**Kick-off: palletizing robot for empty can layers**

Can makers and fillers still stack empty cans with old layer machines that fill half a hall. They ask for a palletizing robot, with its gripper, that we can sell as a catalogue unit. We plan 800 a year.

**The work**
- Move layers of 270 empty aluminium cans, 15 by 18 at 66 mm pitch, and also layer sheets and empty pallets, 1,200 mm long and up to 25 kg.
- Payload is 180 kg, gripper included, at 3,195 mm reach from the robot's centre.
- Build stacks from a pallet on the floor (144 mm high) up to 2.2 m, with the pallet's centre 2.2 m from the robot's. The load stays level throughout.
- Pallets may stand anywhere around the robot.
- One layer every 12 s, with a 100° swing between infeed and stack.
- A gripped pallet must not fall if power or air fails.

**The site**
- Floor space: 1.4 by 1.4 m at most, on a concrete slab. The robot may not need posts or rails elsewhere.
- Complete weight: 2,200 kg at most.
- Halls up to 45 °C, with dust and hose-down: IP65.
- Supplies: 400 V three-phase, 24 V and air at 6 bar. The control cabinet, fence and other cell equipment stand beside the robot and are not part of this project.
- Some customers bring their own tools, so the robot ends in an ISO 9409-1 face with a 160 mm circle and M12 threads.

**Money and means**
- Factory cost: 55,000 euros, complete with gripper.
- We have our own assembly, welding, plate, machining, gear-cutting and paint shops. Foundries, forges, moulders, electronics houses and drive makers supply us.

**Design reasoning**

**Reaching floor and stack top from one spot**

1. *An arm, not a gantry.* A gantry carries the load easily, but its posts would stand outside the 1.4 m square. A jointed arm needs one foot.

2. *Lengths.* The shoulder lies 350 mm from the column's axis, the link arm is 1,350 long, the forearm 1,220, and the flange lies 280 beyond the wrist's hinge. The link arm goes down to 5° above level, so reach is 350 + 1,350 cos 5° + 1,220 + 280 = 3,195 mm.

3. *A pedestal 1,045 high.* With the pallet at 2.2 m, the two arms span 1,570 mm horizontally. The wrist hinge is 790 above the gripper's face. With the robot on the floor, the top layer would need √(1,570² + 2,315²) = 2,797 mm, but the arms together give 2,570. On the pedestal it needs 2,019, and a floor pallet needs 1,756. The pedestal is a hollow octagon of 12 mm plate between two thick plates.

4. *Five axes.* The flange only has to face down, so a sixth axis would be cost without use. Parallel rods could level it, but they would have to pass both joints beside the hose and cables. Instead a motor at the wrist (A5) turns against the sum of shoulder and elbow. A6 turns the layer.

**Holding the arm up**

5. *A gas-loaded hydraulic cylinder at the shoulder.* The payload alone asks 180 × 9.81 × 2.845 = 5,020 N m of the shoulder. With the arm's own weight I estimate 12,250. Alternatives:
 - A motor alone would need 72 N m at standstill, over twice that of the other axes.
 - A counterweight 0.7 m behind the shoulder would need about 1,060 kg, which breaks the weight limit.

 The cylinder has a 60 bore and a 36 rod. At 167 bar it pulls 30 kN on a 240 mm lever, or 7,200 to 7,300 N m. Past 101° of link pitch it crosses its dead point and pulls the arm forward.

6. *Two motor sizes.* The cost aim decides this: A1 to A3 share one 32 N m motor, A5 and A6 one of 11 N m. Bought cycloidal reducers set the ratios, at A1 and A6 together with a gear pair of our own, and their main bearings are the joints' only bearings.

| Axis | Ratio | Static need at full reach, N m | Rated, N m |
|---|---|---|---|
| A1 | 213 | none | 4,000 |
| A2 | 201 | 4,950 after balancing | 5,450 |
| A3 | 192 | 4,200 | 4,900 |
| A5 | 121 | 810 | 1,000 |
| A6 | 93 | none | 860 |

 The needs rest on estimated masses. For A1 I estimate 3,300 kg m² at full reach. Rated torque then gives 1.2 rad/s², and a 100° swing takes 2.4 s.

7. *Iron near the column, aluminium beyond the elbow.* Base, column and link arm are ductile iron, with 13, 15 and 9 mm walls. The forearm is A356 with 14 mm walls. In iron, even at 9 mm, it would weigh about 60 kg more, which adds some 1,050 N m at the shoulder, where only 500 are spare. Aluminium yields under screw heads, so a steel ring lies under those at A5.

**Turning past a full circle, and stopping**

8. *A travelling stop at A1.* "Anywhere around" becomes ±185°, which a fixed stop and a single dog cannot give. The column's dog therefore drags a slider 150 mm along a track, then drives it into a crash damper. At 105°/s the arm holds ½ × 3,300 × 1.83² = 5.5 kJ, and the motor's rotor and the gears, as drawn, about 0.9 more; the damper takes 6.5 kJ over 65 mm at 100 kN. Even if the drive is cut by then, that is too close on estimated masses: settle them or fit a larger damper before release.

9. *Polyurethane pads at A2 and A3.* Lugs on the link arm meet them 1° past the range. Peak drive torque presses with 15,300 / 0.239 = 64 kN and 12,250 / 0.208 = 59 kN, and the moving arm's energy adds to that. Pads and cast abutments have yet to be worked out for both.

**Gripping cans that weigh 18 g**

10. *Suction, not a clamping frame.* One missing can loosens a clamped layer. Here each can has its own 12 mm hole in a foam mat, behind a 4 mm restrictor, so open holes leak little. At 5 kPa even the hole's area alone pulls 0.57 N, against a can's 0.18 N.

11. *Hooks for pallets.* Four hooks on two shafts swing under the pallet's ends. A 25 kg pallet asks 18 N m of each shaft, and each air-driven swivel gives 44. Piloted check valves hold the hooks shut when air fails, but only until it has leaked past the swivels' vanes. Each shaft needs a catch that a spring sets and air releases.

12. *Weight.* The gripper is an aluminium chamber with welded tubes. I estimate 112 kg, which leaves 68 kg for the load.

**Lines through five moving joints**

13. *Cables up the middle of A1.* Its reducer is hollow, with 76 mm clear inside a plastic liner. The cables twist 185° over 0.65 m, so the motors are fed by loose PTFE cores. Further on, conduit loops round A2 and A3 between clamps. The gripper's lines pass A6 through a 52 mm bore.

14. *Suction hose outside.* At 100 mm it fits no joint. It slides in rings along the arm.

15. *One board.* It sits in the connector box and reads all five resolvers, so only a power and a data cable go to the cabinet, besides the gripper's line.

**Making**
- Sand castings suit 800 a year: cored rooms hold the gears and oil, and 4 mm of stock covers the milled faces.
- Pedestal: cut and bent plate, welded, then faced and drilled for the robot.
- Brackets, covers and hooks: laser-cut plate.
- Gears: turned and hobbed; pinions and centre gears of case-hardening steel, the two large wheels of tempered 42CrMo4.
- Cylinder: mostly turned parts; the barrel is honed after welding.
- Bought: motors, reducers, bearings, seals, accumulators, dampers, swivel drives, valves and connectors.

**Assembly and service**
1. Weld, machine and anchor the pedestal.
2. Build base and column upside down round the A1 reducer, and bolt them on with eight M24.
3. Hang on the link arm, then the balancer and the forearm.
4. Fit the motors of A1 to A3, each with its pinion already on the shaft.
5. Build the wrist on a bench and join it at A5.
6. Fit the brackets and the gripper, lay the cables and close the connector box.
7. Fill with oil, charge the balancer, and zero each axis with a gauge cartridge in a notch.

Motors come out from outside without opening a joint. Their brakes leave with them, so A2, A3 and A5 need locks that hold the arm meanwhile, those of A2 and A3 also in steps 3 and 4. The cable set is one piece, so a broken core means changing it all.

**Check against the brief**
- Cans, sheets, pallets: the 15 by 18 holes at 66 mm pitch match the layer; gripping is to be tested.
- 180 kg at 3,195 mm: reach met. Static torque is within ratings by estimate, but A2 has under a tenth to spare: its load must be checked by weighing, and the balancer strengthened if need be; casting strength and moving loads are to be tested.
- Floor pallet to 2.2 m, level: met by geometry.
- All round: A1 turns ±185°; missed with the suction hose, whose fixed end stands in the way of the raised link arm until the blower turns with the column.
- 12 s a layer: to be tested; two swings take about 4.8 s.
- Pallet held without power or air: missed in a long failure without the catches; with them, to be tested.
- Floor space: met at the floor, 1,200 mm square; the column's tail swings beyond 1.4 m higher up. Sixteen bonded M20 anchors hold the foot; the load on them and the slab is still to be calculated. The suction hose also hangs from a fixed duct, which the cell must carry; if that takes a post, the ban on posts elsewhere is missed. So the blower must ride on the column, with no fixed duct; its place, weight, cost, IP65 sealing and power line through A1 have to be worked out.
- Weight: 1,818 kg by budget, but the pedestal as drawn weighs about 640, not the 600 allowed. That leaves about 340 for the blower, catches and locks; to be weighed.
- 45 °C: I estimate 255 bar in the balancer at 55 °C, under the 300 bar rupture disc; to be tested. Servo motors are usually rated at 40 °C, so their maker must give the torque at 45.
- IP65: to be tested.
- Supplies: met for drives, controls and air, with 400 V, 24 V and 6 bar. The suction also needs a blower, for now among the cell equipment.
- Wrist face: met, with eleven M12 threads on the 160 mm circle of ISO 9409-1.
- Cost: not costed; it must be added up against the 55,000 euros before release. Shared motors, sand castings and plate brackets serve it.

**Weak spots, accepted unless a change or check is named**
- With the suction hose fitted, A6 must stay within a quarter turn.
- The hooks' heels swing 156 mm below the gripper's face, so the gripper must rise about 20 mm off a floor pallet before they open.
- Reducer seats have 0.03 mm of play, and each must be gauged and brought to size.
- Gear teeth stay as hobbed, not ground.
- The gripper's cable coil under A6 bends tighter than usual. The cable's maker must confirm its life at 38 mm radius, or the coil must be widened.
- The balancer has a gauge but no pressure switch. This one can't stay: empty, it leaves A2 with 12,250 N m. A switch must stop the robot when pressure drops, and A2's brake must hold well over 12,250 / 201 = 61 N m, as that load is estimated and may be moving.
- The rod that feels for layer sheets has no switch yet. It must get one, and the valve terminal a fourth sensor input.
- In an A1 crash, one dowel and the screws hold the stop housing against 100 kN. This stays open until a sum shows that they can.

**Open points, not yet in the model below**
- Hook catches, joint locks, A2's pressure switch and brake, and the sheet feeler's switch and input: no release without them.
- Blower on the column: this holds up release too, as two targets hang on it.

design.py (build123d, millimetres) builds the pieces and their assembly, and ends with product, the parts list, where each made piece names the folder of its shop programs. Its other words: bodies: what moves as one, the first standing still; joins: how the copies of a body hold; joints: a tree, each at 0 in the pose drawn; stops: copies that meet at the end of a range; loops: pins that close a linkage; couples: gears, screws, belts and cables; followers: pushed along until they touch; cables: drawn only; order: each copy with the way it comes from, and how far; show: about six seconds of the product at work; stands: false if it is held, hung or bolted down; mounted: what a wall, door or bench holds; pushed: stays until it is moved on; yearly: how many are made in a year; spec: the ratings, loads, sizes and flows of such a product; drives: what moves each axis; tools: tool points with their payload; harnesses: wires and cables with their ends, holds and runs, cut to length. Part 1 of 5:

FILE: design.py
"""Five-axis palletizing robot, 180 kg at 3,195 mm, on a pedestal and with a vacuum layer gripper."""

import functools
import math
from bisect import bisect
from collections import namedtuple
from dataclasses import dataclass
from itertools import accumulate

from build123d import *


UP = (Align.CENTER, Align.CENTER, Align.MIN)
DOWN = (Align.CENTER, Align.CENTER, Align.MAX)
FLIP = Rot(180, 0, 0)
CENTRE = [(0, 0)]


def polar(radius, angle):
    return radius * math.cos(math.radians(angle)), radius * math.sin(math.radians(angle))


def ring(diameter, count, start=0):
    return [polar(diameter / 2, start + 360 * k / count) for k in range(count)]


def corners(x, y):
    return [(x / 2, y / 2), (-x / 2, y / 2), (-x / 2, -y / 2), (x / 2, -y / 2)]


def pair(pitch):
    return [(-pitch / 2, 0), (pitch / 2, 0)]


# ---------------------------------------------------------------- axes and pose
SHOULDER_OUT, SHOULDER_UP = 350, 675
LINK_LENGTH, FOREARM_LENGTH = 1350, 1220
WRIST_OUT, WRIST_DOWN = 280, 250
BASE_TURN, LINK_PITCH, FOREARM_PITCH, TOOL_TURN = 17, 54, -4, 19
A1_RANGE, A2_RANGE, A3_RANGE, A6_RANGE = 185, (5, 140), (0, 155), 350
LEVELLED_PITCH = (-120, 40)  # forearm pitches at which A5 keeps the flange level

# ---------------------------------------------------------------- screws: pitch, clearance hole, head, key
# Cap screws are class 12.9; they and the set screws go in with locking compound, which also seals them
THREADS = {3: (0.5, 3.4, 5.5, 2.5), 4: (0.7, 4.5, 7, 3), 5: (0.8, 5.5, 8.5, 4), 6: (1, 6.6, 10, 5), 8: (1.25, 9, 13, 6),
           10: (1.5, 11, 16, 8), 12: (1.75, 13.5, 18, 10), 16: (2, 17.5, 24, 14), 20: (2.5, 22, 30, 17), 24: (3, 25, 36, 19)}
PITCH, CLEAR, HEAD, KEY = ({d: row[k] for d, row in THREADS.items()} for k in range(4))
PLUG, PLUG_PITCH, PLUG_SPOT = 16, 1.5, 26  # DIN 908 oil plug
DOWEL, DOWEL_LENGTH, BIG_DOWEL, BIG_DOWEL_LENGTH = 8, 20, 12, 24
DIAMOND_PLAY, DIAMOND_LAND, DIAMOND_WAIST = 0.06, 0.2, 0.75  # a diamond pin's head: its play, and land and waist in diameters
SPIGOT_PLAY, REDUCER_PLAY, LEAD_IN, STOCK = 0.04, 0.03, 1, 4
JOURNAL_PRESS, HOUSING_PLAY = 0.015, 0.02  # a centre gear's bearing is tight on its k5 journal, and slides into its G6 seat
JOURNAL_PLAY = 0.02  # the other journal, hardened and g5, slides into the bearing that comes with the reducer
SHANK_PRESS, BUSH_PRESS, WHEEL_PRESS, LINER_PRESS, SEAL_PRESS = 0.04, 0.05, 0.05, 0.08, 0.3
SEAL_GROOVE, SEAL_DEPTH, RUNNING_PLAY = 4, 2.4, 0.06
RAMP, RAMP_LENGTH = 0.7, 2.5  # ISO 3601-2 lead-in of 16 degrees, where an O-ring enters a bore


# ---------------------------------------------------------------- motors and reducers
Socket = namedtuple("Socket", "thread width up reach")  # turnable angle sockets: M23 takes cores to 2.5 mm2, M40 to 16
M23, M40 = Socket(23, 26, 22, 28), Socket(40, 42, 30, 36)


@dataclass(frozen=True)
class Motor:
    """Flange, spigot, bolt circle and shaft of the 180 and 130 servo frames; keys to DIN 6885."""
    name: str
    square: float
    length: float
    flange: float
    relief: float
    cap: float
    spigot: float
    circle: float
    screw: tuple
    shaft: float
    shaft_length: float
    key: tuple  # width, height above the shaft
    centre_screw: int
    sleeve: float
    seal: tuple
    bearing: tuple
    power: Socket


MAIN_MOTOR = Motor("Main motor", 180, 245, 18, 38, 150, 114.3, 200, (12, 35), 35, 58, (10, 3), 8, 50, (50, 68, 8), (35, 72, 17), M40)
WRIST_MOTOR = Motor("Wrist motor", 130, 235, 12, 28, 116, 110, 145, (8, 25), 24, 45, (8, 3), 6, 38, (38, 52, 7), (25, 52, 15), M23)
CAP_LENGTH, SOCKET_BACK, SOCKET_GAP = 36, 60, 14
SLEEVE_GAP, SLEEVE_FLOOR = 7, 10  # from the motor's flange to the pinion, and behind the shaft's end


@dataclass(frozen=True)
class Offset:
    """The centre gear, cable tube and offset pinion of a hollow reducer."""
    module: float
    wheel: int
    pinion: int
    face: tuple
    angle: float
    bore: float
    bearing: tuple
    tube: tuple  # bore, seal track, collar
    seal: tuple
    deck: float

    @property
    def distance(self):
        return self.module * (self.wheel + self.pinion) / 2

    @property
    def shoulder(self):
        return self.face[0] - 4

    @property
    def wheel_seat(self):
        return self.bearing[0] + 6

    @property
    def tube_seat(self):
        """Wider than the seal's track, which so passes the carrier untouched."""
        return self.tube[1] + 4


@dataclass(frozen=True)
class Gearbox:
    """A two-stage cycloidal reducer. z = 0 is the face of its case on the motor's housing, +z is toward the output."""
    name: str
    motor: Motor
    motor_z: float
    outside: float
    spigot: float
    back: float
    flange: float
    out: float
    carrier: float
    case_circle: float
    case_count: int
    case_screw: tuple
    rows: tuple  # radius and angles of the carrier's screws in each third
    carrier_screw: tuple
    floor: float
    dowel: tuple
    module: float
    sun: int
    planet: int
    pins: int
    face: tuple
    crank: float
    pinion_screw: int
    offset: Offset = None
    washer: float = 0  # a steel ring under the carrier's screws, where they clamp aluminium

    @property
    def orbit(self):
        return self.module * (self.sun + self.planet) / 2

    @property
    def stage_ratio(self):
        return 1 + self.planet / self.sun * self.pins

    @property
    def ratio(self):
        return self.stage_ratio * (self.offset.wheel / self.offset.pinion if self.offset else 1)

    @property
    def case_spots(self):
        return ring(self.case_circle, self.case_count, 180 / self.case_count)

    @property
    def carrier_spots(self):
        return [polar(radius, angle + third) for third in (0, 120, 240) for radius, angles in self.rows for angle in angles]

    @property
    def race(self):
        """Outside diameter and width of a main bearing."""
        return round((2 * self.spigot + self.carrier) / 3), round((self.back + self.out) / 7)

    @property
    def stack(self):
        """Where the rear bearing, the two discs, the front bearing and the seal begin."""
        front = self.out - PILOT - 10 - self.race[1]
        rear = -self.back + self.race[1] + 4
        top = front if self.offset else min(front, self.face[0] - 10)
        return -self.back, rear + 1, (rear + top) / 2, front, front + self.race[1] + 1

    @property
    def disc(self):
        return self.stack[2] - self.stack[1] - 1

    @property
    def motor_at(self):
        return Pos(*(polar(self.offset.distance, self.offset.angle) if self.offset else (0, 0)), self.motor_z)

    @property
    def teeth(self):
        """Module, teeth, and the pinion's face measured from the motor's flange."""
        module, count, face = (self.offset.module, self.offset.pinion, self.offset.face) if self.offset else (self.module, self.sun, self.face)
        return module, count, face[0] - 1 - self.motor_z, face[1] + 1 - self.motor_z


PILOT, CORD, WHEEL_KEY = 4, 3, (6, 14, 3.5)  # DIN 6885 key: width and height, length, depth in the hub
BACKLASH = 0.03
OUTER_ROW, INNER_ROW = (36, 52, 68, 84), (50, 70)
A1 = Gearbox("A1", MAIN_MOTOR, -205, outside=490, spigot=420, back=55, flange=28, out=62, carrier=370, case_circle=460, case_count=24,
             case_screw=(12, 50), rows=((160, (20, 36, 52, 68, 84, 100)),), carrier_screw=(16, 50), floor=28, dowel=polar(120, 60), module=2, sun=78,
             planet=51, pins=52, face=(-77, -59), crank=36, pinion_screw=65,
             offset=Offset(2, 146, 24, face=(-119, -97), angle=45, bore=116, bearing=(130, 165, 18), tube=(100, 110, 119), seal=(110, 130, 12),
                           deck=-175))
A2 = Gearbox("A2", MAIN_MOTOR, -90, outside=398, spigot=350, back=55, flange=28, out=95, carrier=310, case_circle=374, case_count=24,
             case_screw=(12, 50), rows=((130, OUTER_ROW), (100, INNER_ROW)), carrier_screw=(16, 50), floor=28, dowel=polar(74, 60), module=2, sun=18,
             planet=60, pins=60, face=(66, 84), crank=36, pinion_screw=130)
A3 = Gearbox("A3", MAIN_MOTOR, -140, outside=328, spigot=280, back=50, flange=28, out=80, carrier=250, case_circle=305, case_count=18,
             case_screw=(12, 50), rows=((104, OUTER_ROW), (81, INNER_ROW)), carrier_screw=(12, 40), floor=22, dowel=polar(60, 60), module=1.5, sun=18,
             planet=66, pins=52, face=(50, 64), crank=30, pinion_screw=160)
A5 = Gearbox("A5", WRIST_MOTOR, -65, outside=205, spigot=170, back=30, flange=18, out=55, carrier=148, case_circle=188, case_count=16,
             case_screw=(8, 35), rows=((59, OUTER_ROW),), carrier_screw=(8, 40), floor=22, dowel=polar(42, 60), module=1, sun=18, planet=54, pins=40,
             face=(36, 46), crank=16, pinion_screw=80, washer=4)
A6 = Gearbox("A6", WRIST_MOTOR, -112, outside=250, spigot=210, back=30, flange=18, out=45, carrier=180, case_circle=230, case_count=16,
             case_screw=(8, 35), rows=((62, (24, 48, 72, 96)),), carrier_screw=(8, 25), floor=13, dowel=polar(76, 60), module=1.25, sun=72, planet=36,
             pins=60, face=(-45, -33), crank=16, pinion_screw=20,
             offset=Offset(2, 90, 30, face=(-76, -61), angle=-96, bore=70, bearing=(80, 100, 10), tube=(60, 65, 74), seal=(65, 80, 8), deck=-106))
GEARBOXES = (A1, A2, A3, A5, A6)

# Zeroing: the cartridge's pin rides through a V-notch in the next link, and a probe finds its lowest point. Seat and notch are machined with the
# reducer's own seats. Angle, radius and height of the notch's face on the reducer's case; but for the ear at A3
Gauge = namedtuple("Gauge", "angle radius z")
LUG_FACE = 46  # of the link arm's stop lugs, over the case
GAUGES = {A1: Gauge(-128, 272, 3), A2: Gauge(-8, 228, LUG_FACE), A3: Gauge(207, 190, LUG_FACE), A5: Gauge(180, 136, 37), A6: Gauge(180, 100, 54)}
GAUGE_REACH, GAUGE_GAP, GAUGE_THREAD, GAUGE_EAR, NOTCH = 46, 3, (12, 1), 16, (12, 2)
HOLDER, HOLDER_GRIP, HOLDER_SCREWS, HOLDER_DOWELS = (64, 20, 65), 53, pair(28), pair(48)  # the dowelled block of the A6 cartridge

# End stops of A2 and A3: just past the range a lug of the link arm squeezes a polyurethane pad against an abutment of the housing.
Stop = namedtuple("Stop", "radius lugs travel")
STOPS = {A2: Stop(239, (-98, -98), A2_RANGE), A3: Stop(208, (50, 185), A3_RANGE)}
BUFFER, BUFFER_GRIP, BUFFER_SCREWS = (70, 50, 40), 10, pair(36)
STOP_LUG, ABUTMENT, OVERRUN = 50, 44, 1
ABUTMENT_NOSE, HEEL, HEEL_TOP, HEEL_SLOPE = 14, 45, 42, 35  # an abutment's blunt outer end, and the heel behind the upper one of A2

# ---------------------------------------------------------------- pedestal
PEDESTAL_HEIGHT, PEDESTAL_FLATS, SHELL_WALL, SHELL_BEND = 1045, 820, 12, 20
FOOT_SIZE, FOOT_CORNER, FOOT_THICK = 1200, 200, 25
TOP_SIZE, TOP_CORNER, TOP_THICK = 870, 190, 47
TOP_PLATE, TOP_UNFACED = 50, 600  # outside this diameter the plate is faced after welding
PLATE_ROUND, PLATE_HOLE = 40, 500
FORK_SLOT, FORK_SLOT_ROUND, FORK_SLOT_EDGE = (200, 70), 8, 70
ANCHOR_LINE, ANCHOR_PITCH, ANCHOR_HOLE, ANCHOR_HEIGHT = 540, 235, 25, 52
ANCHORS = [spot for k in (1, 3) for spot in corners(2 * ANCHOR_LINE, k * ANCHOR_PITCH) + corners(k * ANCHOR_PITCH, 2 * ANCHOR_LINE)]
SHELL_HEIGHT = PEDESTAL_HEIGHT - FOOT_THICK - TOP_THICK

# ---------------------------------------------------------------- base: z = 0 on its foot, +x to the rear
BASE_SIZE, BASE_CORNER, BASE_FOOT, BASE_WALL = 830, 175, 35, 13
A1_FACE = 250
BASE_TOP = A1_FACE - A1.out
BASE_LEVELS = ((BASE_FOOT - 2, 345, 445, 118), (BASE_TOP, 300, 395, 112))  # height, radius of the cone, reach and half width of the fork pockets
BASE_WINDOW, BASE_WINDOW_UP = (176, 66), 122
BOLT_LINE, BOLT_PITCH, BOLT_SEAT = 388, 340, 32
BASE_BOLTS = corners(2 * BOLT_LINE, BOLT_PITCH) + corners(BOLT_PITCH, 2 * BOLT_LINE)
BASE_PINS = [(0, BOLT_LINE), (0, -BOLT_LINE)]
BOX_PAD, BOX_UP, BOX_SIZE, BOX_WALL, BOX_EAR = 350, 112, (260, 126, 120), 2, 24
BOX_SCREWS, BOX_WINDOW, BOX_FLANGE, BOX_FRAME = corners(BOX_SIZE[0] + BOX_EAR, 90), (240, 104, 15), (BOX_SIZE[0] + 2 * BOX_EAR, BOX_SIZE[1] + 8,
    18), 4
BOX_MOUTH = (BOX_SIZE[0] - 12, BOX_SIZE[1] - 14, 4)
GASKET, SPACER = 6, (6.4, 12, 4)  # the spacers let the foam be squeezed by a third
POCKET_DEPTH, POCKET_WALL, CABLE_HOLE = 133, 10, 50  # the sealed room behind the box
ENTRY, ENTRY_DOWN, ENTRY_SCREWS = (96, 70, 30), 12, corners(76, 50)
EARTH_BAR, EARTH_BAR_AT, EARTH_BAR_PITCH, EARTH_WAYS = (14, 82, 10), (90, ENTRY_DOWN), 68, (7, 7)  # count and pitch of its terminals
EARTH_BAR_SCREWS = [(EARTH_BAR_AT[0], EARTH_BAR_AT[1] + y) for y, _ in pair(EARTH_BAR_PITCH)]
BOARD_SIZE, BOARD_AT, BOARD_THICK, BOARD_UP = (130, 100), (-55, 0), 1.6, 10
BOARD_HOLES = corners(BOARD_SIZE[0] - 10, BOARD_SIZE[1] - 10)
POWER_AT, POWER_CUT, POWER_SCREWS, POWER_FLANGE = (48, 0), (35, 86), corners(32, 103), (43, 113)  # bulkhead housing of size 16B
DATA_AT, IO_AT, AIR_AT, EARTH_AT = (102, 36), (102, 2), (102, -22), (102, -46)
PAD_TOP, LIFTING_EYES = BASE_TOP + 4, corners(390, 560)  # M16 for the crane's eye bolts
SLIDER, FINGER, SLIDER_TRAVEL, SLIDER_PLAY, DAMPER = (45, 90, 42), (30, 40, 92), 75, 0.6, (40, 85, 65)
STOP_AT, STOP_END, STOP_GRIP, TRACK_ROUND = 300, 22, 35, 11
TRACK = 2 * (SLIDER_TRAVEL + DAMPER[1]) + SLIDER[1]
STOP_HOUSING, STOP_PAD = (100, TRACK + 2 * STOP_END, 55), (94, 440, 45)
STOP_SCREWS, STOP_DOWELS = corners(68, 100) + corners(68, 280), [(-34, -95), (-34, 95)]

# ---------------------------------------------------------------- column: z = 0 on the base's foot, the shoulder toward -x
RING_RADIUS, RING_TOP, SCALLOP, SCALLOP_TOP, COLUMN_WALL = 255, 345, 28, 322, 15
A2_FACE, BARREL_RADIUS, BARREL_LENGTH, BOWL, MOTOR_NICHE = -10, 206, 130, 154, 135
COLUMN_ROWS = [(335, -250, 250, -250, 250, 2), (372, -266, 248, -252, 246, 2), (408, -315, 195, -256, 172, 2.1), (440, -368, 85, -262, 35, 2.4),
               (475, -420, 30, -268, -15, 2.8), (560, -492, 22, -284, -16, 3.2), (655, -524, 12, -270, -16, 3.2), (690, -526, -50, -258, -16, 3.2),
               (725, -522, -140, -244, -16, 3.2), (820, -478, -195, -196, -18, 2.8), (868, -400, -290, -140, -30, 2.5)]
DOG = (325, 48, 254, 335)  # reach, width, foot and top of the A1 stop dog
PIVOT, BALANCER_Y, EYE_WIDTH = (680, 620), 60, 46
TAIL_ROWS = [(-40, 136, 178, 356, 400, 3), (100, 132, 188, 326, 486, 5), (250, 132, 188, 326, 518, 5), (430, 132, 188, 378, 528, 4),
             (580, 132, 188, 468, 610, 4), (675, 136, 184, 570, 664, 4)]  # its root stands on the ring
TAIL_BOSS, TAIL_BACK = 60, 196
TAIL_PAD, MAST_PAD, MAST_SEAT = (250, 192, 430), (-55, -100, 698), 140

# ---------------------------------------------------------------- link arm: x from A2 to A3, z along these axes
LINK_WALL, LINK_PARTING = 9, 235
LINK_ROWS = [(x, -half, half, near, far, (3.4, 4.5), LINK_PARTING) for x, half, near, far in (
    (-204, 204, 62, 270), (10, 204, 62, 292), (140, 190, 76, 322), (290, 160, 135, 366), (460, 137, 180, 392), (700, 121, 196, 398),
    (920, 115, 190, 378), (1100, 124, 166, 346), (1240, 152, 136, 314), (1340, 170, 124, 298), (1520, 170, 124, 296))]
LINK_ENDS = dict(start=(204, "z"), end=(170, "z"))
A3_FACE = 30
Hub = namedtuple("Hub", "x box face radius pocket top")  # where a carrier is screwed on
LINK_HUBS = (Hub(0, A2, A2_FACE, 193, 150, 330), Hub(LINK_LENGTH, A3, A3_FACE, 159, 120, 322))
CORE_HOLE, CORE_HOLE_AT = 46, 900
EYE_RADIUS, EYE_ANGLE, LUG_RADIUS = 255, 82, 48
LINK_PADS, LINK_HOSE, LINK_PAD_TOP = [(400, 14), (1010, 14)], [(460, 86), (950, 86)], 398

# ---------------------------------------------------------------- forearm: x from A3 to A5, y up; rows give far side, near side, bottom, top
FOREARM_WALL, ELBOW_RADIUS = 14, 168
FOREARM_ROWS = [(-178, -22, 108, -178, 178, 5, 0), (10, -22, 112, -178, 178, 5, 0), (190, -24, 138, -150, 160, 5, 0),
                (340, -58, 132, -132, 145, 5, 0), (600, -95, 88, -111, 121, 5, 0), (850, -120, 38, -99, 104, 5, 0),
                (1060, -130, -10, -95, 97, 4.5, 0), (1210, -130, -24, -106, 106, 4.5, 0), (1326, -130, -24, -106, 106, 4.5, 0)]
FOREARM_ENDS = dict(start=(178, "y"), end=(106, "y"), draft=3, at=Plane((0, 0, 0), (1, 0, 0), (0, 1, 0)))
BEAD_ROWS = [(225, 125, 136, -3, 3, 2), (290, 124, 142, -10, 10, 2), (450, 106, 123, -10, 10, 2), (620, 74, 89, -7, 7, 2), (700, 58, 68, -3, 3, 2)]
A5_FACE = -25
TIP_HUB = Hub(FOREARM_LENGTH, A5, A5_FACE, 98, 72, 134)
PRESSURE_RING = (96, 139)
PORT_AT, PORT_FACE = 480, 98  # core opening in the far side
BRIDGE_PAD, FOREARM_PAD, FOREARM_HOSE_PAD = (300, 156, -30), (860, 0, 128), (800, 112, 62)

# ---------------------------------------------------------------- wrist frame: origin on A5, x forward, y up
A6_FACE, TOOL_FLANGE = -180, 25
CHEEK_RADIUS, CHEEK_NEAR, CHEEK_FAR = 118, -98, -30
CHEEK_FEET = ((10, -136, 46), (185, -152, 30))
POT_RADIUS, MOTOR_BLOCK, SOLE = 138, 146, 26
WRIST_CLAMP, HANGER_PAD = (195, -68, 55), (WRIST_OUT + 60, -135, 140)
FLANGE_OUTSIDE, FLANGE_CIRCLE, FLANGE_PILOT, FLANGE_PILOT_DEPTH = 200, 160, 100, 8  # ISO 9409-1-160-11-M12
FLANGE_CLOCK = 15
FLANGE_PIN, *FLANGE_SCREWS = ring(FLANGE_CIRCLE, 12, FLANGE_CLOCK)

# ---------------------------------------------------------------- counterbalance: lengths from its rear pivot
BARREL_OUTSIDE, BARREL_BORE, BARREL_SPAN, GLAND_THREAD = 80, 60, (80, 560), (66, 2, 28)
# At 20 C the oil stands at 110 bar with the rod in, over 100 bar of nitrogen, and at 167 bar (30 kN) with it out. The static O-rings are 90 Shore A
BALANCER_BAR, BURST_BAR = 255, 300  # at the end of a fast stroke at 55 C, and where the rupture disc opens
REAR_EYE, REAR_EYE_FLAT, CAP_PLUG, CAP_PILOT = 160, 70, 15, (16, 4)
ROD, ROD_THREAD, ROD_LENGTH, PISTON_LENGTH, ROD_STUD = 36, 24, 541, 40, 32
ROD_EYE, ROD_EYE_NECK, ROD_EYE_SHANK = 88, 50, 95
GLAND_NOSE, GLAND_HEAD = 486, 14
GLAND_BORE, BORE_RAMP = 62, (457, 461)  # the barrel is wider from here on, so that the piston's seal goes in clear of the ports
GUIDE_GAP, GUIDE_BAND, SEAL_SQUEEZE = 0.4, 1.5, 0.15  # piston and rod run on guide bands, and touch no metal
Groove = namedtuple("Groove", "piece z width root")
PISTON_GROOVES = [Groove("Piston guide band", 5, 15, BARREL_BORE - 2 * GUIDE_BAND), Groove("Piston seal", 26, 4.2, 49)]  # ISO 7425-1
GLAND_GROOVES = [Groove("Rod guide band", 492, 9.7, ROD + 2 * GUIDE_BAND), Groove("Rod buffer seal", 508, 4.2, 46.7),  # ISO 7425-2
                 Groove("Rod seal", 520, 6.3, 44), Groove("Rod guide band", 548, 9.7, ROD + 2 * GUIDE_BAND),  # ISO 5597
                 Groove("Rod wiper", 567, 5, 44)]  # ISO 6195
MANIFOLD, MANIFOLD_AT, ACCUMULATOR_OUT = (50, 260, 100), 468, 105
PIN, PIN_SEAT, PIN_COLLAR, EYE_BEARING, RETAINER = 40, 60, (48, 5), (40, 68, 38), 8
# The rear pivot tilts with the column's tail, so its bearing is spherical: ISO 12240-1, series G
PIVOT_BEARING, PIVOT_BALL, PIVOT_RING, PIVOT_PRESS = (40, 68, 40), 60, 25, 0.03
PIN_SHANK, PIN_FLANGE, PIN_FILLET = 50, (58, 4), 0.6  # 46 kN bend the shank with 94 MPa and the journal with 146
PIN_SHOULDER = PIVOT_BEARING[2] / 2  # from the cylinder's axis
PIN_FACE = BALANCER_Y + PIN_SHOULDER + PIN_COLLAR[1]

# ---------------------------------------------------------------- dress pack
HOSE, HOSE_UP, HOSE_STUD = 100, {"Hose clamp": 75, "Tall hose clamp": 110}, (10, 12)
BRACKET, BRACKET_BEND, COVER = 10, 15, 2
CLAMP_BORES, ENTRY_BORE = {"Arm clamp": 30, "Wrist clamp": 23, "Tool clamp": 10}, 24  # each squeezes its conduit or bundle
CLAMP_UP, CLAMP_PITCH, CLAMP_WIDTH, CLAMP_HEIGHT = 30, 60, 30, 54
BRACKET_WIDTH, FOOT_HOLES, FOOT_LENGTH = 84, 58, 76
MAST_CLAMP, MAST_BAR, MAST_HOSE = (55, 37), (180, 220), (250, 457)  # on the mast's plate
TAIL_CLAMP, TAIL_CLAMP_TILT = 190, 15
BRIDGE_CLAMP, BRIDGE_HOSE, BRIDGE_TIE, ARM_HOSE = 458, 200, 40, 270
HANGER_HOSE, HANGER_STRAP = (68, -48), (140, 66)
HANGER_DIP = 56  # the hanger's ring points down, so that the hose bends on over 3 diameters with the wrist folded

# ---------------------------------------------------------------- layer gripper: z = 0 on the tool flange
GRIPPER_SIZE, GRIPPER_FACE = (1100, 1300), -540
MAT, SUCTION_PLATE, FRAME_TUBE, LID, LID_PAD = 10, 4, (40, 60, 3), 4, 10
# The gripper weighs 112 kg, and takes a layer of 270 empty cans (5 kg), a layer sheet or a 25 kg pallet
SUCTION_HOLE, SUCTION_PITCH, SUCTION_GRID = 12, 66, (15, 18)  # one hole a can
RESTRICTOR = 4  # the plate's holes: a fifth of them uncovered leak 0.04 m3/s at 5 kPa, which is 6 m/s in the hose
RIB_TUBE, RIB_LENGTH = (30, 60, 3), 1000
BEAM_TUBE, BEAM_X, BEAM_SLEEVE = (60, 80, 4), 280, (15, 3)
YOKE = (640, 240, 20)
FRAME_Z = GRIPPER_FACE + MAT + SUCTION_PLATE
LID_TOP = FRAME_Z + FRAME_TUBE[1] + LID
YOKE_TOP = LID_TOP + BEAM_TUBE[1] + YOKE[2]
ADAPTER_TUBE, ADAPTER_FLANGE, ADAPTER_WINDOW = (120, 8), 22, (40, 40)  # steel: 180 kg at 1 g bend it with 12 MPa
FOOT_SCREWS = ring(170, 6, 30)
RISER, RISER_AT, RISER_HEIGHT, RISER_BEND, RISER_TURN = 140, (-75, -215), 250, 80, 185
LID_SCREWS = ring(160, 4, 45)
HOOK_SHAFT, HOOK_Y, HOOK_THICK, HOOK_DROP, HOOK_SWING = 14, 700, 12, 250, 70
HOOK_REACH = 162  # the tips bear 50 mm inside the edges of a 1,200 mm pallet
HOOK_Z = LID_TOP + BEAM_TUBE[1] / 2
HUB, HUB_JOURNAL, BUSH = 40, 22, (22, 25, 32, 1.5)
HOOK_CHEEK, CHEEK_BOLTS = 8, [(-85, 0), (-140, 0)]
SWIVEL, SWIVEL_SCREWS = (95, 103), corners(74, 74)
LOCK_BLOCK = (50, 24, 70)  # on each swivel drive: check valves that keep the hooks shut if air or power fails, and the end switch
VALVES, VALVES_AT, RELEASE_AT, SWITCH_AT = (80, 160, 70), (275, 0), (110, -430), (120, 300)
SWITCH_HEIGHT = 70
FEELER, FEELER_THREAD, FEELER_AT, FEELER_BEND, FEELER_RUNS = 8, 30, (-18, -170), 20, (62, 60, 150, 40)


# ================================================================ sculpted bodies
def section(x, y0, y1, z0, z1, n, mid, slope, side):
    """The outline across X at x: y0 to y1 wide at height mid, z0 to z1 high. n: 2 an ellipse, 3 full, 6 nearly square; (above, below) if they differ. Both halves lean in from mid by slope, the draft."""
    y, half, edges = (y0 + y1) / 2, (y1 - y0) / 2, []
    for high, power in zip((z1 - mid, z0 - mid), n if isinstance(n, tuple) else (n, n)):
        if abs(high) < 1e-6:
            edges.append(Edge.make_line((x, y1, mid), (x, y0, mid)))
            continue
        lean = min(slope * abs(high), 0.6 * half)
        turns = [k * math.pi / 400 for k in range(401)]
        rise = [abs(math.sin(t)) ** (2 / power) if 0 < k < 400 else 0 for k, t in enumerate(turns)]
        fine = [Vector(x, y + (half - lean * r) * math.copysign(abs(math.cos(t)) ** (2 / power), math.cos(t)), mid + high * r)
                for t, r in zip(turns, rise)]
        run = [0, *accumulate((b - a).length for a, b in zip(fine, fine[1:]))]
        spots = [(bisect(run, s := run[-1] * k / 12) - 1, s) for k in range(1, 12)]
        points = [fine[0], *(fine[i] + (fine[i + 1] - fine[i]) * ((s - run[i]) / (run[i + 1] - run[i])) for i, s in spots), fine[-1]]
        ways = [Vector(0, -lean, way * high).normalized() * (run[-1] / 12) for way in (1, -1)]
        edges.append(Edge.make_spline(points, ways, parameters=list(range(13)), scale=False))
    return Wire([edges[side < 0], Edge.make_line((x, y0, mid), (x, y1, mid))] if side else edges)


def rounded(s, depth, how):
    """Rows that close the end s over depth: a "dome", a barrel about "y" or "z" (which narrows at its tip, for draft), or "flat" with an edge of that radius."""
    x, y0, y1, z0, z1, n, mid = s
    y, out = (y0 + y1) / 2, []
    for f in (0.12, 0.2, 0.3, 0.4, 0.5, 0.6, 0.7, 0.8, 0.87, 0.93, 0.97, 0.99, 1):
        fy, fz = {"dome": (f, f), "y": (1, f), "z": (f, 1 - (1 - f) ** 4 * 1.3), "flat": (1, 1)}[how]
        edge = abs(depth) * (1 - f) * (how == "flat")
        out.append((x + depth * (1 - math.sqrt(1 - f * f)), y + (y0 - y) * fy + edge, y + (y1 - y) * fy - edge, mid + (z0 - mid) * fz + edge,
                    mid + (z1 - mid) * fz - edge, n, mid))
    return out


def even(rows):
    """Rows at even steps, on curves that pass through the given ones and never overshoot them: a loft through uneven sections bulges."""
    flat = [(*r[:5], *(r[5] if isinstance(r[5], tuple) else (r[5], r[5])), r[6]) for r in rows]
    steps = [math.hypot(b[0] - a[0], max(abs(v - u) for u, v in zip(a[1:5], b[1:5]))) for a, b in zip(flat, flat[1:])]
    rates = [[(v - u) / h for u, v in zip(a, b)] for a, b, h in zip(flat, flat[1:], steps)]
    slopes = [rates[0], *([2 * p * q / (p + q) if p * q > 0 else 0 for p, q in zip(a, b)] for a, b in zip(rates, rates[1:])), rates[-1]]
    out, count = [], min(max(round(sum(steps) / 15), 20), 40)
    for i in range(count):
        s, k = i * sum(steps) / (count - 1), 0
        while k < len(steps) - 1 and s > steps[k]:
            s, k = s - steps[k], k + 1
        t, h = s / steps[k], steps[k]
        r = [(1 + 2 * t) * (1 - t) ** 2 * a + t * (1 - t) ** 2 * h * p + t * t * (3 - 2 * t) * b + t * t * (t - 1) * h * q
             for a, b, p, q in zip(flat[k], flat[k + 1], slopes[k], slopes[k + 1])]
        out.append((*r[:5], (r[5], r[6]), r[7]))
    return out


def laid(rows, wall, start, end, past):
    rows = [(*r[:5], r[5] if len(r) > 5 else 2.5, r[6] if len(r) > 6 else (r[3] + r[4]) / 2) for r in rows]
    if wall:
        slope = lambda k, i: (rows[min(k + 1, len(rows) - 1)][i] - rows[max(k - 1, 0)][i]) / (rows[min(k + 1, len(rows) - 1)][0] - rows[max(k - 1,
                0)][0])
        rows = [(r[0], *(r[i] + wall * math.hypot(1, slope(k, i)) * (1 if i % 2 else -1) for i in range(1, 5)), *r[5:]) for k, r in enumerate(rows)]
    for way, how in ((1, start), (-1, end)):
        first, rest = (rows[0], rows[1:]) if way > 0 else (rows[-1], rows[-2::-1])
        first = (first[0] + way * (wall if how else -past * bool(wall)), *first[1:])
        rows = ((rounded(first, way * max(how[0] - wall, 1), how[1]) if how else [first]) + rest)[::way]
    return even(rows)


def body(rows, wall=0.0, start=None, end=None, side=0, past=1.0, draft=1.5, at=Plane.XY):
    """A smooth solid along X through rows (x, y0, y1, z0, z1, n, mid); n and mid may be left off; mid = z0 (a flat bottom) is for solid bodies with square or dome ends only.
    start, end: (depth, "dome", "y", "z" or "flat") closes that end inside the first or last x, round or with an edge radius, and the next row lies further in than depth; None cuts it square and leaves it open.
    With wall: the room inside, which runs past an open end. side: 1 or -1 gives only what lies above or below mid; a room then reaches 1 past it, so that a half shell is the one less the other. at: where X, Y and Z lie."""
    rows = [(*r[:6], r[6] - side * bool(wall)) for r in laid(rows, wall, start, end, past)]
    near = [(rows[max(k - 1, 0)], rows[min(k + 1, len(rows) - 1)]) for k in range(len(rows))]
    steep = [min(math.hypot(1, max(abs(b[1] - a[1]), abs(b[2] - a[2])) / (b[0] - a[0])), 4) for a, b in near]
    return Solid.make_loft([at * section(*r, math.tan(math.radians(draft)) * s, side) for r, s in zip(rows, steep)])


# ================================================================ sketches and machined features
def half_section(points, at=Location()):
    """A turned outline of (radius, z) points."""
    with BuildSketch(Plane.XZ) as outline:
        Polygon(*points, align=None)
    return outline.sketch.moved(at)


def rounded_section(points, at=Location()):
    """A turned outline whose points may carry a corner radius."""
    return outline_of(points).moved(at * Plane.XZ.location)


def outline_of(points):
    """A flat outline of (x, y) or (x, y, corner radius) points."""
    with BuildSketch() as outline:
        Polygon(*[p[:2] for p in points], align=None)
        for x, y, radius in (p for p in points if len(p) == 3):
            fillet(outline.vertices().sort_by_distance((x, y, 0))[0], radius)
    return outline.sketch


def belt_round(*circles):
    """The outline that a taut belt makes round circles (x, y, radius), given anticlockwise."""
    touch = []
    for (x0, y0, r0), (x1, y1, r1) in zip(circles, circles[1:] + circles[:1]):
        touch.append(math.degrees(math.atan2(y1 - y0, x1 - x0) - math.acos((r0 - r1) / math.hypot(x1 - x0, y1 - y0))))
    with BuildSketch() as outline:
        with BuildLine():
            for k, (x, y, radius) in enumerate(circles):
                sweep, following = (touch[k] - touch[k - 1]) % 360, circles[(k + 1) % len(circles)]
                arc = ThreePointArc(*[Vector(x, y) + Vector(polar(radius, touch[k - 1] + sweep * part)) for part in (0, 0.5, 1)])
                Line(arc @ 1, Vector(following[:2]) + Vector(polar(following[2], touch[k])))
        make_face()
    return outline.sketch


def cut_square(size, corner, radius):
    with BuildSketch() as outline:
        Rectangle(size, size)
        chamfer(outline.vertices(), corner)
        fillet(outline.vertices(), radius)
    return outline.sketch


def gear_outline(module, teeth, addendum=1.0):
    """Involute teeth at 20 degrees, with a tooth on +x."""
    pitch = module * teeth / 2
    base, root, tip = pitch * math.cos(math.radians(20)), pitch - 1.25 * module, pitch + addendum * module
    involute = lambda r: math.tan(math.acos(base / r)) - math.acos(base / r)
    half = lambda r: math.degrees((math.pi * module / 2 - BACKLASH) / (2 * pitch) + involute(pitch) - involute(max(r, base)))
    foot, step = max(base, root), 360 / teeth
    radii = [foot + (tip - foot) * part for part in (0, 0.15, 0.4, 0.7, 1)]
    edges = []
    for k in range(teeth):
        for side in (-1, 1):
            flank = [Vector(polar(r, k * step + side * half(r))) for r in radii]
            edges.append(Edge.make_spline(flank) if teeth < 34 else Edge.make_three_point_arc(*flank[::2]))
            if foot > root:
                edges.append(Edge.make_line(polar(root, k * step + side * half(root)), flank[0]))
        edges.append(Edge.make_three_point_arc(*[polar(tip, k * step + side * half(tip)) for side in (-1, 0, 1)]))
        edges.append(Edge.make_three_point_arc(polar(root, k * step + half(root)), polar(root, (k + 0.5) * step),
                                               polar(root, (k + 1) * step - half(root))))
    return Face(Wire(edges))


def axis_of(at):
    return Axis.Z.located(at)


def way_of(at, direction=(0, 0, 1)):
    return (at * Pos(*direction)).position - at.position


@dataclass
class Holes:
    """Like holes that go down from z = 0 of a face: drilled, tapped, reamed, or spot-faced from above."""
    name: str
    at: Location
    spots: list
    d: float
    depth: float
    kind: str = "drill"
    pitch: float = 0
    drilled: float = 0
    above: float = 0

    @property
    def lead(self):
        return self.pitch or PITCH[self.d]

    @property
    def core(self):
        return {"tap": round(self.d - self.lead + 0.01, 1) if self.kind == "tap" else 0,
                "ream": self.d - 0.2 if self.d < 13 else math.floor(2 * self.d - 0.2) / 2}.get(self.kind, self.d)

    @property
    def core_depth(self):
        return self.drilled or self.depth + (3 * self.lead if self.kind == "tap" else 0)


@dataclass
class Seat:
    """A round face or bore that is cleared from top down to floor; inside it, the diameter open is already free."""
    name: str
    at: Location
    d: float
    floor: float
    top: float
    open: float = 0
    fit: bool = False


def hole_tools(patterns):
    """What drills, taps and reamers take away."""
    tools = []
    for holes in patterns:
        r, core = holes.d / 2, holes.core / 2
        foot = [(core, -holes.depth), (core, -holes.core_depth)] if holes.core_depth > holes.depth else []
        with BuildPart(mode=Mode.PRIVATE) as hole:
            revolve(half_section([(0, holes.above), (r, holes.above), (r, -holes.depth), *foot, (0, -holes.core_depth)]), Axis.Z)
        tools += [hole.part.solid().moved(holes.at * Pos(*spot)) for spot in holes.spots]
    return tools


def seat_tools(seats):
    """What the mill takes away; a bore that fits has a lead-in."""
    tools = []
    for seat in seats:
        r = seat.d / 2
        mouth = [(r, seat.top - LEAD_IN), (r + LEAD_IN, seat.top)] if seat.fit else [(r, seat.top)]
        with BuildPart(mode=Mode.PRIVATE) as room:
            revolve(half_section([(0, seat.floor), (r, seat.floor), *mouth, (0, seat.top)]), Axis.Z)
        tools.append(room.part.solid().moved(seat.at))
    return tools


def threads_of(patterns):
    return [{"male": False, "d": h.d, "pitch": h.lead, "from": (h.at * Pos(x, y)).position, "to": (h.at * Pos(x, y, -h.depth)).position}
            for h in patterns if h.kind == "tap" for x, y in h.spots]


def thread(d, pitch, z0, z1, male=True):
    return {"male": male, "d": d, "pitch": pitch, "from": [0, 0, z0], "to": [0, 0, z1]}


def case_seats(box, at, rim):
    """Face and H7 bore for a reducer's case, and for a hollow one the centre gear's bearing and the tube's seal."""
    seats = [Seat(f"{box.name} case face", at, 2 * rim, 0, STOCK + 1, box.spigot - 2 * STOCK),
             Seat(f"{box.name} case bore", at, box.spigot, -box.back - 3, 0, box.spigot - 2 * STOCK, True)]
    if o := box.offset:
        floor, cored = o.shoulder - o.bearing[2], o.tube[1] - 2 * STOCK
        seats += [Seat("centre gear relief", at, o.bearing[1] + 24, o.shoulder, o.shoulder + STOCK + 1, cored),
                  Seat("centre gear bearing seat", at, o.bearing[1] + HOUSING_PLAY, floor, o.shoulder, cored, True),
                  Seat("inner ring relief", at, o.bearing[1] - 8, floor - 2, floor, cored),
                  Seat("tube seal seat", at, o.seal[1], floor - 2 - o.seal[2], floor - 2, cored, True),
                  Seat("tube passage", at, o.tube[1] + 4, o.deck - 2 * STOCK, floor - 2 - o.seal[2], cored)]
    return seats


def motor_seats(box, at, wall):
    """Face and H7 spigot bore for a motor, and the seat of the input seal where the motor lies below the oil."""
    m, face = box.motor, at * box.motor_at * FLIP
    cored = m.spigot - 4 * STOCK if box.offset else 0
    seats = [Seat(f"{box.name} motor face", face, m.circle + 34, 0, STOCK + 1, cored),
             Seat(f"{box.name} motor spigot", face, m.spigot, -8, 0, cored, True)]
    if not box.offset:
        seats += [Seat("input seal seat", face, m.seal[1], -10 - m.seal[2], -8, 0, True),
                  Seat("pinion passage", face, m.sleeve + 6, -wall - 2, -10 - m.seal[2])]
    return seats


def housing_holes(box, at):
    (d, length), (motor_d, motor_length) = box.case_screw, box.motor.screw
    return [Holes(f"{box.name} case screws", at, box.case_spots, d, length - box.flange + 3, "tap"),
            Holes(f"{box.name} motor screws", at * box.motor_at * FLIP, ring(box.motor.circle, 4, 45), motor_d, motor_length - box.motor.flange + 3,
                  "tap")]


def skirt_of(box):
    """How far the driven link's hub reaches over the reducer's nose."""
    return box.out - box.flange - box.case_screw[0] - 6


def carrier_seats(box, at, rim):
    """at: on the carrier's face, +z toward the reducer."""
    skirt = skirt_of(box)
    return [Seat(f"{box.name} hub rim", at, 2 * rim + 4, skirt, skirt + STOCK + 1, box.spigot - STOCK),
            Seat(f"{box.name} nose relief", at, box.spigot + 6, PILOT, skirt, box.carrier - 2 * STOCK),
            Seat(f"{box.name} carrier pilot", at, box.carrier, 0, PILOT, 0, True)]


def carrier_holes(box, at):
    """at: on the carrier's face."""
    d, back = box.carrier_screw[0], at * Pos(0, 0, box.floor)
    seats = [] if box.washer else [Holes(f"{box.name} screw seats", back, box.carrier_spots, HEAD[d] + 2, 0, "spot", above=STOCK + 1)]
    return [*seats, Holes(f"{box.name} carrier screws", back, box.carrier_spots, CLEAR[d], box.floor + 1),
            Holes(f"{box.name} dowel", at * Pos(*box.dowel) * FLIP, CENTRE, DOWEL, DOWEL_LENGTH / 2 + 1, "ream")]


def oil_holes(at, spots, through, above=STOCK + 1):
    return [Holes("oil plug seats", at, spots, PLUG_SPOT, 0, "spot", above=above),
            Holes("oil holes", at, spots, PLUG, 15, "tap", PLUG_PITCH, through)]


def cover_spots(pocket):
    return ring(2 * pocket + 22, 6 if pocket > 100 else 4, 45)


def cover_features(at, pocket):
    return Seat("cover face", at, 2 * pocket + 50, 0, STOCK + 1, 2 * pocket - 2), Holes("cover screws", at, cover_spots(pocket), 6, 12, "tap")


def pad_face(name, at, d):
    return Seat(name, at, d, 0, STOCK + 1)


def clamp_holes(at):
    return Holes("cable clamp screws", at, pair(CLAMP_PITCH), 6, 14, "tap")


def notch_place(box, angle):
    """In the frame of the reducer, +z toward the cartridge. A6 has its notch in the rim of the tool flange."""
    _, radius, z = GAUGES[box]
    return radial(Location(), radius, angle, z) if box is A6 else Rot(0, 0, angle) * Pos(radius, 0, z) * FLIP


def notch_tool(at):
    """What a 90 degree cutter takes away along x."""
    length, depth = NOTCH
    flank = [(0, -depth), (depth + 1, 1), (0, 1)]
    with BuildPart(mode=Mode.PRIVATE) as notch:
        extrude(half_section([*flank[:2], (-depth - 1, 1)], Rot(0, 0, 90)), length / 2, both=True)
        for side in (1, -1):
            end = Pos(side * length / 2, 0) * Rot(0, 0, -90 * side)
            revolve(half_section(flank, end), axis_of(end), 180)
    return notch.part.solid().moved(at)


def gauge_seat(box):
    """Under the cartridge's collar, +z toward the notch."""
    return notch_place(box, GAUGES[box].angle) * Pos(0, 0, GAUGE_REACH) * FLIP


def gauge_holes(box, at):
    return [Holes("cartridge seat", at * gauge_seat(box), CENTRE, PLUG_SPOT, 0, "spot", above=STOCK + 1),
            Holes("cartridge thread", at * gauge_seat(box), CENTRE, GAUGE_THREAD[0], GAUGE_EAR + 7, "tap", GAUGE_THREAD[1])]


def strikes(box):
    """For each end of the travel: where the lug stands on the reducer's case, and the way it moves."""
    return [(Rot(0, 0, lug + end + way * OVERRUN), way) for lug, end, way in zip(STOPS[box].lugs, STOPS[box].travel, (-1, 1))]


def buffer_places(box, at):
    """On the abutments' faces, +z toward the lug and +x outward."""
    return [at * lug * Pos(STOPS[box].radius, way * (STOP_LUG / 2 + BUFFER[2]), LUG_FACE + BUFFER[1] / 2) * Rot(90 * way, 0, 0)
            for lug, way in strikes(box)]


def buffer_holes(box, at):
    return [Holes("buffer screws", face, BUFFER_SCREWS, 8, 18, "tap") for face in buffer_places(box, at)]


def radial(at, radius, angle, z):
    """A place on a barrel, +z pointing out of it."""
    return at * Rot(0, 0, angle) * Pos(radius, 0, z) * Rot(0, 90, 0)


def arm_frame(origin, pitch):
    """x along a link that points to -x and rises by pitch, y on its upper side, z along the hinges."""
    return Plane(origin, (-math.cos(math.radians(pitch)), 0, math.sin(math.radians(pitch))), (0, 1, 0)).location


# Where the machined faces lie on each casting
A1_ON_BASE = Pos(0, 0, BASE_TOP) * FLIP
BOX_ON_BASE = Plane((BOX_PAD, 0, BOX_UP), (0, 1, 0), (1, 0, 0)).location
ENTRY_ON_BASE = BOX_ON_BASE * Pos(0, -ENTRY_DOWN, -POCKET_DEPTH)
BASE_OIL, OIL_WAY_RING = (A1_ON_BASE * Pos(0, 0, A1.floor), [polar(95, 90), polar(95, 270)]), 16
STOP_ON_BASE, BASE_NOTCH = Pos(STOP_AT, 0, PAD_TOP), Pos(0, 0, A1_FACE) * FLIP * notch_place(A1, GAUGES[A1].angle)
BASE_SEATS = [Seat("top of the pilot ring", Pos(0, 0, BASE_TOP), A1.carrier + 50, PILOT, PILOT + STOCK + 1, A1.carrier - 2 * STOCK),
              Seat("A1 carrier pilot", Pos(0, 0, BASE_TOP), A1.carrier, 0, PILOT, A1.offset.tube[0], True),
              pad_face("notch post", BASE_NOTCH, 36), *[pad_face("eye bolt seat", Pos(*spot, PAD_TOP), 46) for spot in LIFTING_EYES]]
BASE_HOLES = [*carrier_holes(A1, A1_ON_BASE), *oil_holes(*BASE_OIL, A1.floor + 1),
              Holes("O-ring seats of the oil ways", Pos(0, 0, BASE_TOP), BASE_OIL[1], OIL_WAY_RING + 2 * CORD, SEAL_DEPTH, "spot"),
              Holes("cable entry and earth screws", ENTRY_ON_BASE, ENTRY_SCREWS + EARTH_BAR_SCREWS, 6, 13, "tap"),
              Holes("bolt seats", Pos(0, 0, BOLT_SEAT), BASE_BOLTS, 48, 0, "spot", above=STOCK + 1),
              Holes("bolt holes", Pos(0, 0, BOLT_SEAT), BASE_BOLTS, CLEAR[24], BOLT_SEAT + 1),
              Holes("locating pins", FLIP, BASE_PINS, BIG_DOWEL, 14, "ream"),
              Holes("stop housing screws", STOP_ON_BASE, STOP_SCREWS, 10, 17, "tap", drilled=20),
              Holes("stop housing dowels", STOP_ON_BASE, STOP_DOWELS, BIG_DOWEL, BIG_DOWEL_LENGTH / 2, "ream"),
              Holes("eye bolts", Pos(0, 0, PAD_TOP), LIFTING_EYES, 16, 31, "tap"),
              Holes("box screws", BOX_ON_BASE, BOX_SCREWS, 6, 14, "tap")]

A1_ON_COLUMN = Pos(0, 0, A1_FACE) * FLIP
A2_ON_COLUMN = arm_frame((-SHOULDER_OUT, A2_FACE, SHOULDER_UP), 0)
PIN_ON_COLUMN = arm_frame((PIVOT[0], PIN_FACE, PIVOT[1]), 0) * FLIP
TAIL_ON_COLUMN = arm_frame(TAIL_PAD, -TAIL_CLAMP_TILT)
BRACKET_SCREWS = pair(50)
COLUMN_OIL = [(A2_ON_COLUMN * A2.motor_at * FLIP, [(0, 122), (0, -122)]),
              (Pos(0, 0, A1_FACE - A1.offset.deck - 3), [polar(112, 25), polar(112, 100)])]
DRAW_ON_COLUMN = PIN_ON_COLUMN * Pos(0, 0, PIN_FACE - TAIL_BACK + STOCK) * FLIP
COLUMN_SEATS = [*case_seats(A1, A1_ON_COLUMN, RING_RADIUS + 2), *motor_seats(A1, A1_ON_COLUMN, 0), *case_seats(A2, A2_ON_COLUMN, BARREL_RADIUS + 2),
                *motor_seats(A2, A2_ON_COLUMN, 30), pad_face("pivot boss", PIN_ON_COLUMN, 2 * TAIL_BOSS),
                Seat("pivot pin bore", PIN_ON_COLUMN, PIN_SHANK, -PIN_SEAT - 2, 0, PIN - 2 * STOCK, True),
                pad_face("draw screw seat", DRAW_ON_COLUMN, PIN_COLLAR[0] + 6), Seat("mast pad", Pos(*MAST_PAD), MAST_SEAT, 0, 24),
                pad_face("tail pad", TAIL_ON_COLUMN, 100)]
COLUMN_HOLES = [*housing_holes(A1, A1_ON_COLUMN), *housing_holes(A2, A2_ON_COLUMN), *oil_holes(*COLUMN_OIL[0], 34), *oil_holes(*COLUMN_OIL[1], 52),
                *gauge_holes(A1, A1_ON_COLUMN), *gauge_holes(A2, A2_ON_COLUMN), *buffer_holes(A2, A2_ON_COLUMN),
                Holes("mast screws", Pos(*MAST_PAD), BRACKET_SCREWS, 10, 20, "tap"),
                Holes("tail bracket screws", TAIL_ON_COLUMN, BRACKET_SCREWS, 10, 20, "tap")]

LINK_CARRIERS = [Pos(x, 0, face + box.out) for x, box, face, *_ in LINK_HUBS]
LINK_COVERS = [cover_features(Pos(x, 0, top), pocket) for x, *_, pocket, top in LINK_HUBS]
PIN_ON_LINK = Pos(*polar(EYE_RADIUS, EYE_ANGLE), PIN_FACE) * FLIP
DRAW_ON_LINK = Pos(*polar(EYE_RADIUS, EYE_ANGLE), LINK_PARTING + 16)
PADS_ON_LINK = [Pos(*spot, LINK_PAD_TOP) * Rot(0, 0, 90) for spot in LINK_PADS]
LINK_CLAMPS, LINK_EARTH = [pad * Pos(16, 0) for pad in PADS_ON_LINK], PADS_ON_LINK[0] * Pos(-42, 0)

LINK_LUGS = [(hub, Pos(hub.x, 0, hub.face + LUG_FACE) * Rot(0, 0, angle) * Pos(STOPS[hub.box].radius, 0))
             for hub in LINK_HUBS for angle in sorted(set(STOPS[hub.box].lugs))]
LINK_NOTCHES = [Pos(hub.x, 0, hub.face) * notch_place(hub.box, STOPS[hub.box].lugs[1]) for hub in LINK_HUBS]
LINK_SEATS = [*[s for at, hub in zip(LINK_CARRIERS, LINK_HUBS) for s in carrier_seats(hub.box, at * FLIP, hub.radius)],
              *[seat for seat, _ in LINK_COVERS], pad_face("balancer lug", PIN_ON_LINK, 2 * LUG_RADIUS + 4),
              Seat("balancer pin bore", PIN_ON_LINK, PIN_SHANK, -PIN_SEAT - 2, 0, PIN - 2 * STOCK, True),
              pad_face("draw screw seat", DRAW_ON_LINK, PIN_COLLAR[0] + 6), *[pad_face("clamp pad", pad, 130) for pad in PADS_ON_LINK],
              *[pad_face("hose clamp boss", Pos(*spot, LINK_PAD_TOP), 50) for spot in LINK_HOSE],
              *[pad_face("stop lug", at * FLIP, 116) for _, at in LINK_LUGS]]
LINK_HOLES = [*[h for at, hub in zip(LINK_CARRIERS, LINK_HUBS)
                for h in carrier_holes(hub.box, at) + oil_holes(at * Pos(0, 0, hub.box.floor), CENTRE, hub.box.floor + 1)],
              *[holes for _, holes in LINK_COVERS], *map(clamp_holes, LINK_CLAMPS), Holes("earth screw", LINK_EARTH, CENTRE, 6, 14, "tap"),
              Holes("hose clamps", Pos(0, 0, LINK_PAD_TOP), LINK_HOSE, HOSE_STUD[0], HOSE_STUD[1] + 3, "tap")]

A3_ON_FOREARM = Pos(0, 0, A3_FACE)
A5_ON_FOREARM = Pos(FOREARM_LENGTH, 0, A5_FACE + A5.out)
FOREARM_COVERS = [cover_features(at, TIP_HUB.pocket) for at in (Pos(FOREARM_LENGTH, 0, TIP_HUB.top), Pos(PORT_AT, 0, PORT_FACE))]
BRIDGE_ON_FOREARM = Pos(*BRIDGE_PAD) * Rot(-90, 0, 0)
HOSE_ON_FOREARM = Pos(*FOREARM_HOSE_PAD) * Rot(-90, 0, 0)
FOREARM_CLAMP = Pos(*FOREARM_PAD) * Rot(0, 0, 90)
FOREARM_NOTCH = Pos(FOREARM_LENGTH, 0, A5_FACE) * notch_place(A5, GAUGES[A5].angle)
FOREARM_OIL = A3_ON_FOREARM * A3.motor_at * FLIP, [(0, 108), (0, -108)]
FOREARM_SEATS = [*case_seats(A3, A3_ON_FOREARM, ELBOW_RADIUS + 4), *motor_seats(A3, A3_ON_FOREARM, 34),
                 *carrier_seats(A5, A5_ON_FOREARM * FLIP, TIP_HUB.radius),
                 *[seat for seat, _ in FOREARM_COVERS],
                 pad_face("seat of the pressure ring", A5_ON_FOREARM * Pos(0, 0, A5.floor), PRESSURE_RING[1] + 2),
                 pad_face("notch pad", FOREARM_NOTCH, 30), pad_face("clamp pad", FOREARM_CLAMP, 100)]
FOREARM_HOLES = [*housing_holes(A3, A3_ON_FOREARM), *carrier_holes(A5, A5_ON_FOREARM), *oil_holes(*FOREARM_OIL, 38),
                 oil_holes(A5_ON_FOREARM * Pos(0, 0, A5.floor), CENTRE, A5.floor + 1)[1], *[holes for _, holes in FOREARM_COVERS],
                 clamp_holes(FOREARM_CLAMP), *gauge_holes(A3, A3_ON_FOREARM), *buffer_holes(A3, A3_ON_FOREARM),
                 *[Holes("bracket screws", at, BRACKET_SCREWS, 10, 20, "tap") for at in (BRIDGE_ON_FOREARM, HOSE_ON_FOREARM)]]

A5_ON_WRIST = Pos(0, 0, A5_FACE)
A6_ON_WRIST = Pos(WRIST_OUT, A6_FACE, 0) * Rot(90, 0, 0)
CLAMP_ON_WRIST = Pos(*WRIST_CLAMP) * Rot(-90, 0, 0)
HOLDER_ON_CASE = Rot(0, 0, GAUGES[A6].angle) * Pos(GAUGES[A6].radius + GAUGE_REACH + HOLDER[1] / 2, 0) * Rot(0, 0, 90)
HOLDER_ON_WRIST = A6_ON_WRIST * HOLDER_ON_CASE
WRIST_OIL = [(A5_ON_WRIST * A5.motor_at * FLIP, [(77, 0), (0, -77)]),
             (A6_ON_WRIST * Pos(0, 0, A6.offset.deck + 2) * FLIP, [polar(80, 0), polar(80, -80)])]
WRIST_SEATS = [*case_seats(A5, A5_ON_WRIST, 112), *motor_seats(A5, A5_ON_WRIST, 28), *case_seats(A6, A6_ON_WRIST, POT_RADIUS - 4),
               *motor_seats(A6, A6_ON_WRIST, 0), pad_face("clamp pad", CLAMP_ON_WRIST, 94), pad_face("hanger pad", Pos(*HANGER_PAD), 100),
               pad_face("gauge holder pad", HOLDER_ON_WRIST, 90)]
WRIST_HOLES = [*housing_holes(A5, A5_ON_WRIST), *housing_holes(A6, A6_ON_WRIST), oil_holes(*WRIST_OIL[0], 36)[1], *oil_holes(*WRIST_OIL[1], 28),
               clamp_holes(CLAMP_ON_WRIST), Holes("hanger screws", Pos(*HANGER_PAD), BRACKET_SCREWS, 10, 20, "tap"), *gauge_holes(A5, A5_ON_WRIST),
               Holes("gauge holder screws", HOLDER_ON_WRIST, HOLDER_SCREWS, 6, 15, "tap"),
               Holes("gauge holder dowels", HOLDER_ON_WRIST, HOLDER_DOWELS, DOWEL, DOWEL_LENGTH / 2, "ream")]


# ================================================================ castings
def add_pad(at, length, width, depth):
    """A drafted pad with stock on its face."""
    with BuildSketch(Plane(at).offset(STOCK)) as face:
        SlotOverall(length, width)
    extrude(face.sketch, -depth - STOCK, taper=-4)


def add_gauge_ear(box, at):
    extrude(belt_round((0, 0, GAUGE_EAR), (-40, 0, GAUGE_EAR + 6)).moved(at * gauge_seat(box) * Pos(0, 0, STOCK - 1)), 1 - STOCK - GAUGE_EAR)


def abutment(plan, rim):
    """What buffers bear on: it rises outside the radius rim, from a root that slopes into the housing."""
    top, reach, root = LUG_FACE + BUFFER[1], rim + 100, -84
    with BuildPart(mode=Mode.PRIVATE) as block:
        revolve(half_section([(rim - 40, root), (rim - 20, root), (reach, 10), (reach, top), (rim, top), (rim, -1), (rim - 40, -1)], Rot(0, 0, 180)),
                Axis.Z)
        extrude(outline_of([(at.position.X, at.position.Y) for at in plan]), top + 1, both=True, mode=Mode.INTERSECT)
    return block.part.solid()


def column_abutments():
    edge = BUFFER[0] / 2
    plan = [(-3 * edge, 0), (edge, 0), (edge, -ABUTMENT_NOSE), (4, -ABUTMENT), (-3 * edge, -ABUTMENT)]
    return [abutment([face * Pos(x, 0, z) for x, z in plan], BARREL_RADIUS + 4).moved(A2_ON_COLUMN) for face in buffer_places(A2, Location())]


def abutment_heel():
    """The upper abutment stands free on the barrel: its heel keeps it from twisting, and slopes away under the rod eye."""
    edge, back = BUFFER[0] / 2, buffer_places(A2, Location())[1] * Pos(0, 0, -ABUTMENT)
    plan = [(-3 * edge, 0), (4, 0), (4 - HEEL, -HEEL), (-3 * edge, -HEEL)]
    with BuildPart(mode=Mode.PRIVATE) as heel:
        add(abutment([back * Pos(x, 0, z) for x, z in plan], BARREL_RADIUS + 4))
        split(bisect_by=Plane(back * Pos(0, HEEL_TOP - back.position.Z) * Rot(90 - HEEL_SLOPE, 0, 0)))
    return heel.part.solid().moved(A2_ON_COLUMN)


def forearm_abutment():
    """One wedge takes both buffers."""
    edge, (first, second) = BUFFER[0] / 2, buffer_places(A3, Location())
    flank = [Pos(-2 * edge, 0), Pos(edge, 0), Pos(edge, 0, -ABUTMENT_NOSE)]
    plan = [first * at for at in flank] + [second * at for at in reversed(flank)]
    return abutment(plan, ELBOW_RADIUS + 6).moved(A3_ON_FOREARM)


def gear_room(box, at, depth):
    """The cored room of a reducer's rear half and of its input gears."""
    r = box.spigot / 2 - STOCK
    if not (o := box.offset):
        return rounded_section([(0, 2 * STOCK), (r, 2 * STOCK), (r, -depth, 3), (0, -depth)], at)
    wheel, boss, tube = o.module * (o.wheel + 2) / 2 + 8, o.bearing[1] / 2 + 10, o.tube[1] / 2 - STOCK
    return half_section([(0, 2 * STOCK), (r, 2 * STOCK), (r, -depth), (wheel, o.shoulder - 5), (boss + 2, o.shoulder - 5), (boss, o.shoulder + STOCK),
                         (tube, o.shoulder + STOCK), (tube, o.deck - 45), (0, o.deck - 45)], at)


def base_plan(z, radius, reach, half, wall=0):
    """The cone of the base with its four fork pockets."""
    with BuildSketch(Plane.XY.offset(z)) as plan:
        Circle(radius - wall)
        for turn in (45, 135):
            Rectangle(2 * (reach - wall), 2 * (half - wall), rotation=turn)
        fillet(plan.vertices().filter_by(lambda v: abs(v.Y) > 1), 30 - wall / 2)
    return plan.sketch


def stop_pad():
    with BuildSketch() as pad, Locations(((STOP_PAD[0] - STOP_HOUSING[0]) / 2, 0)):
        RectangleRounded(*STOP_PAD)
    return pad.sketch.moved(STOP_ON_BASE)
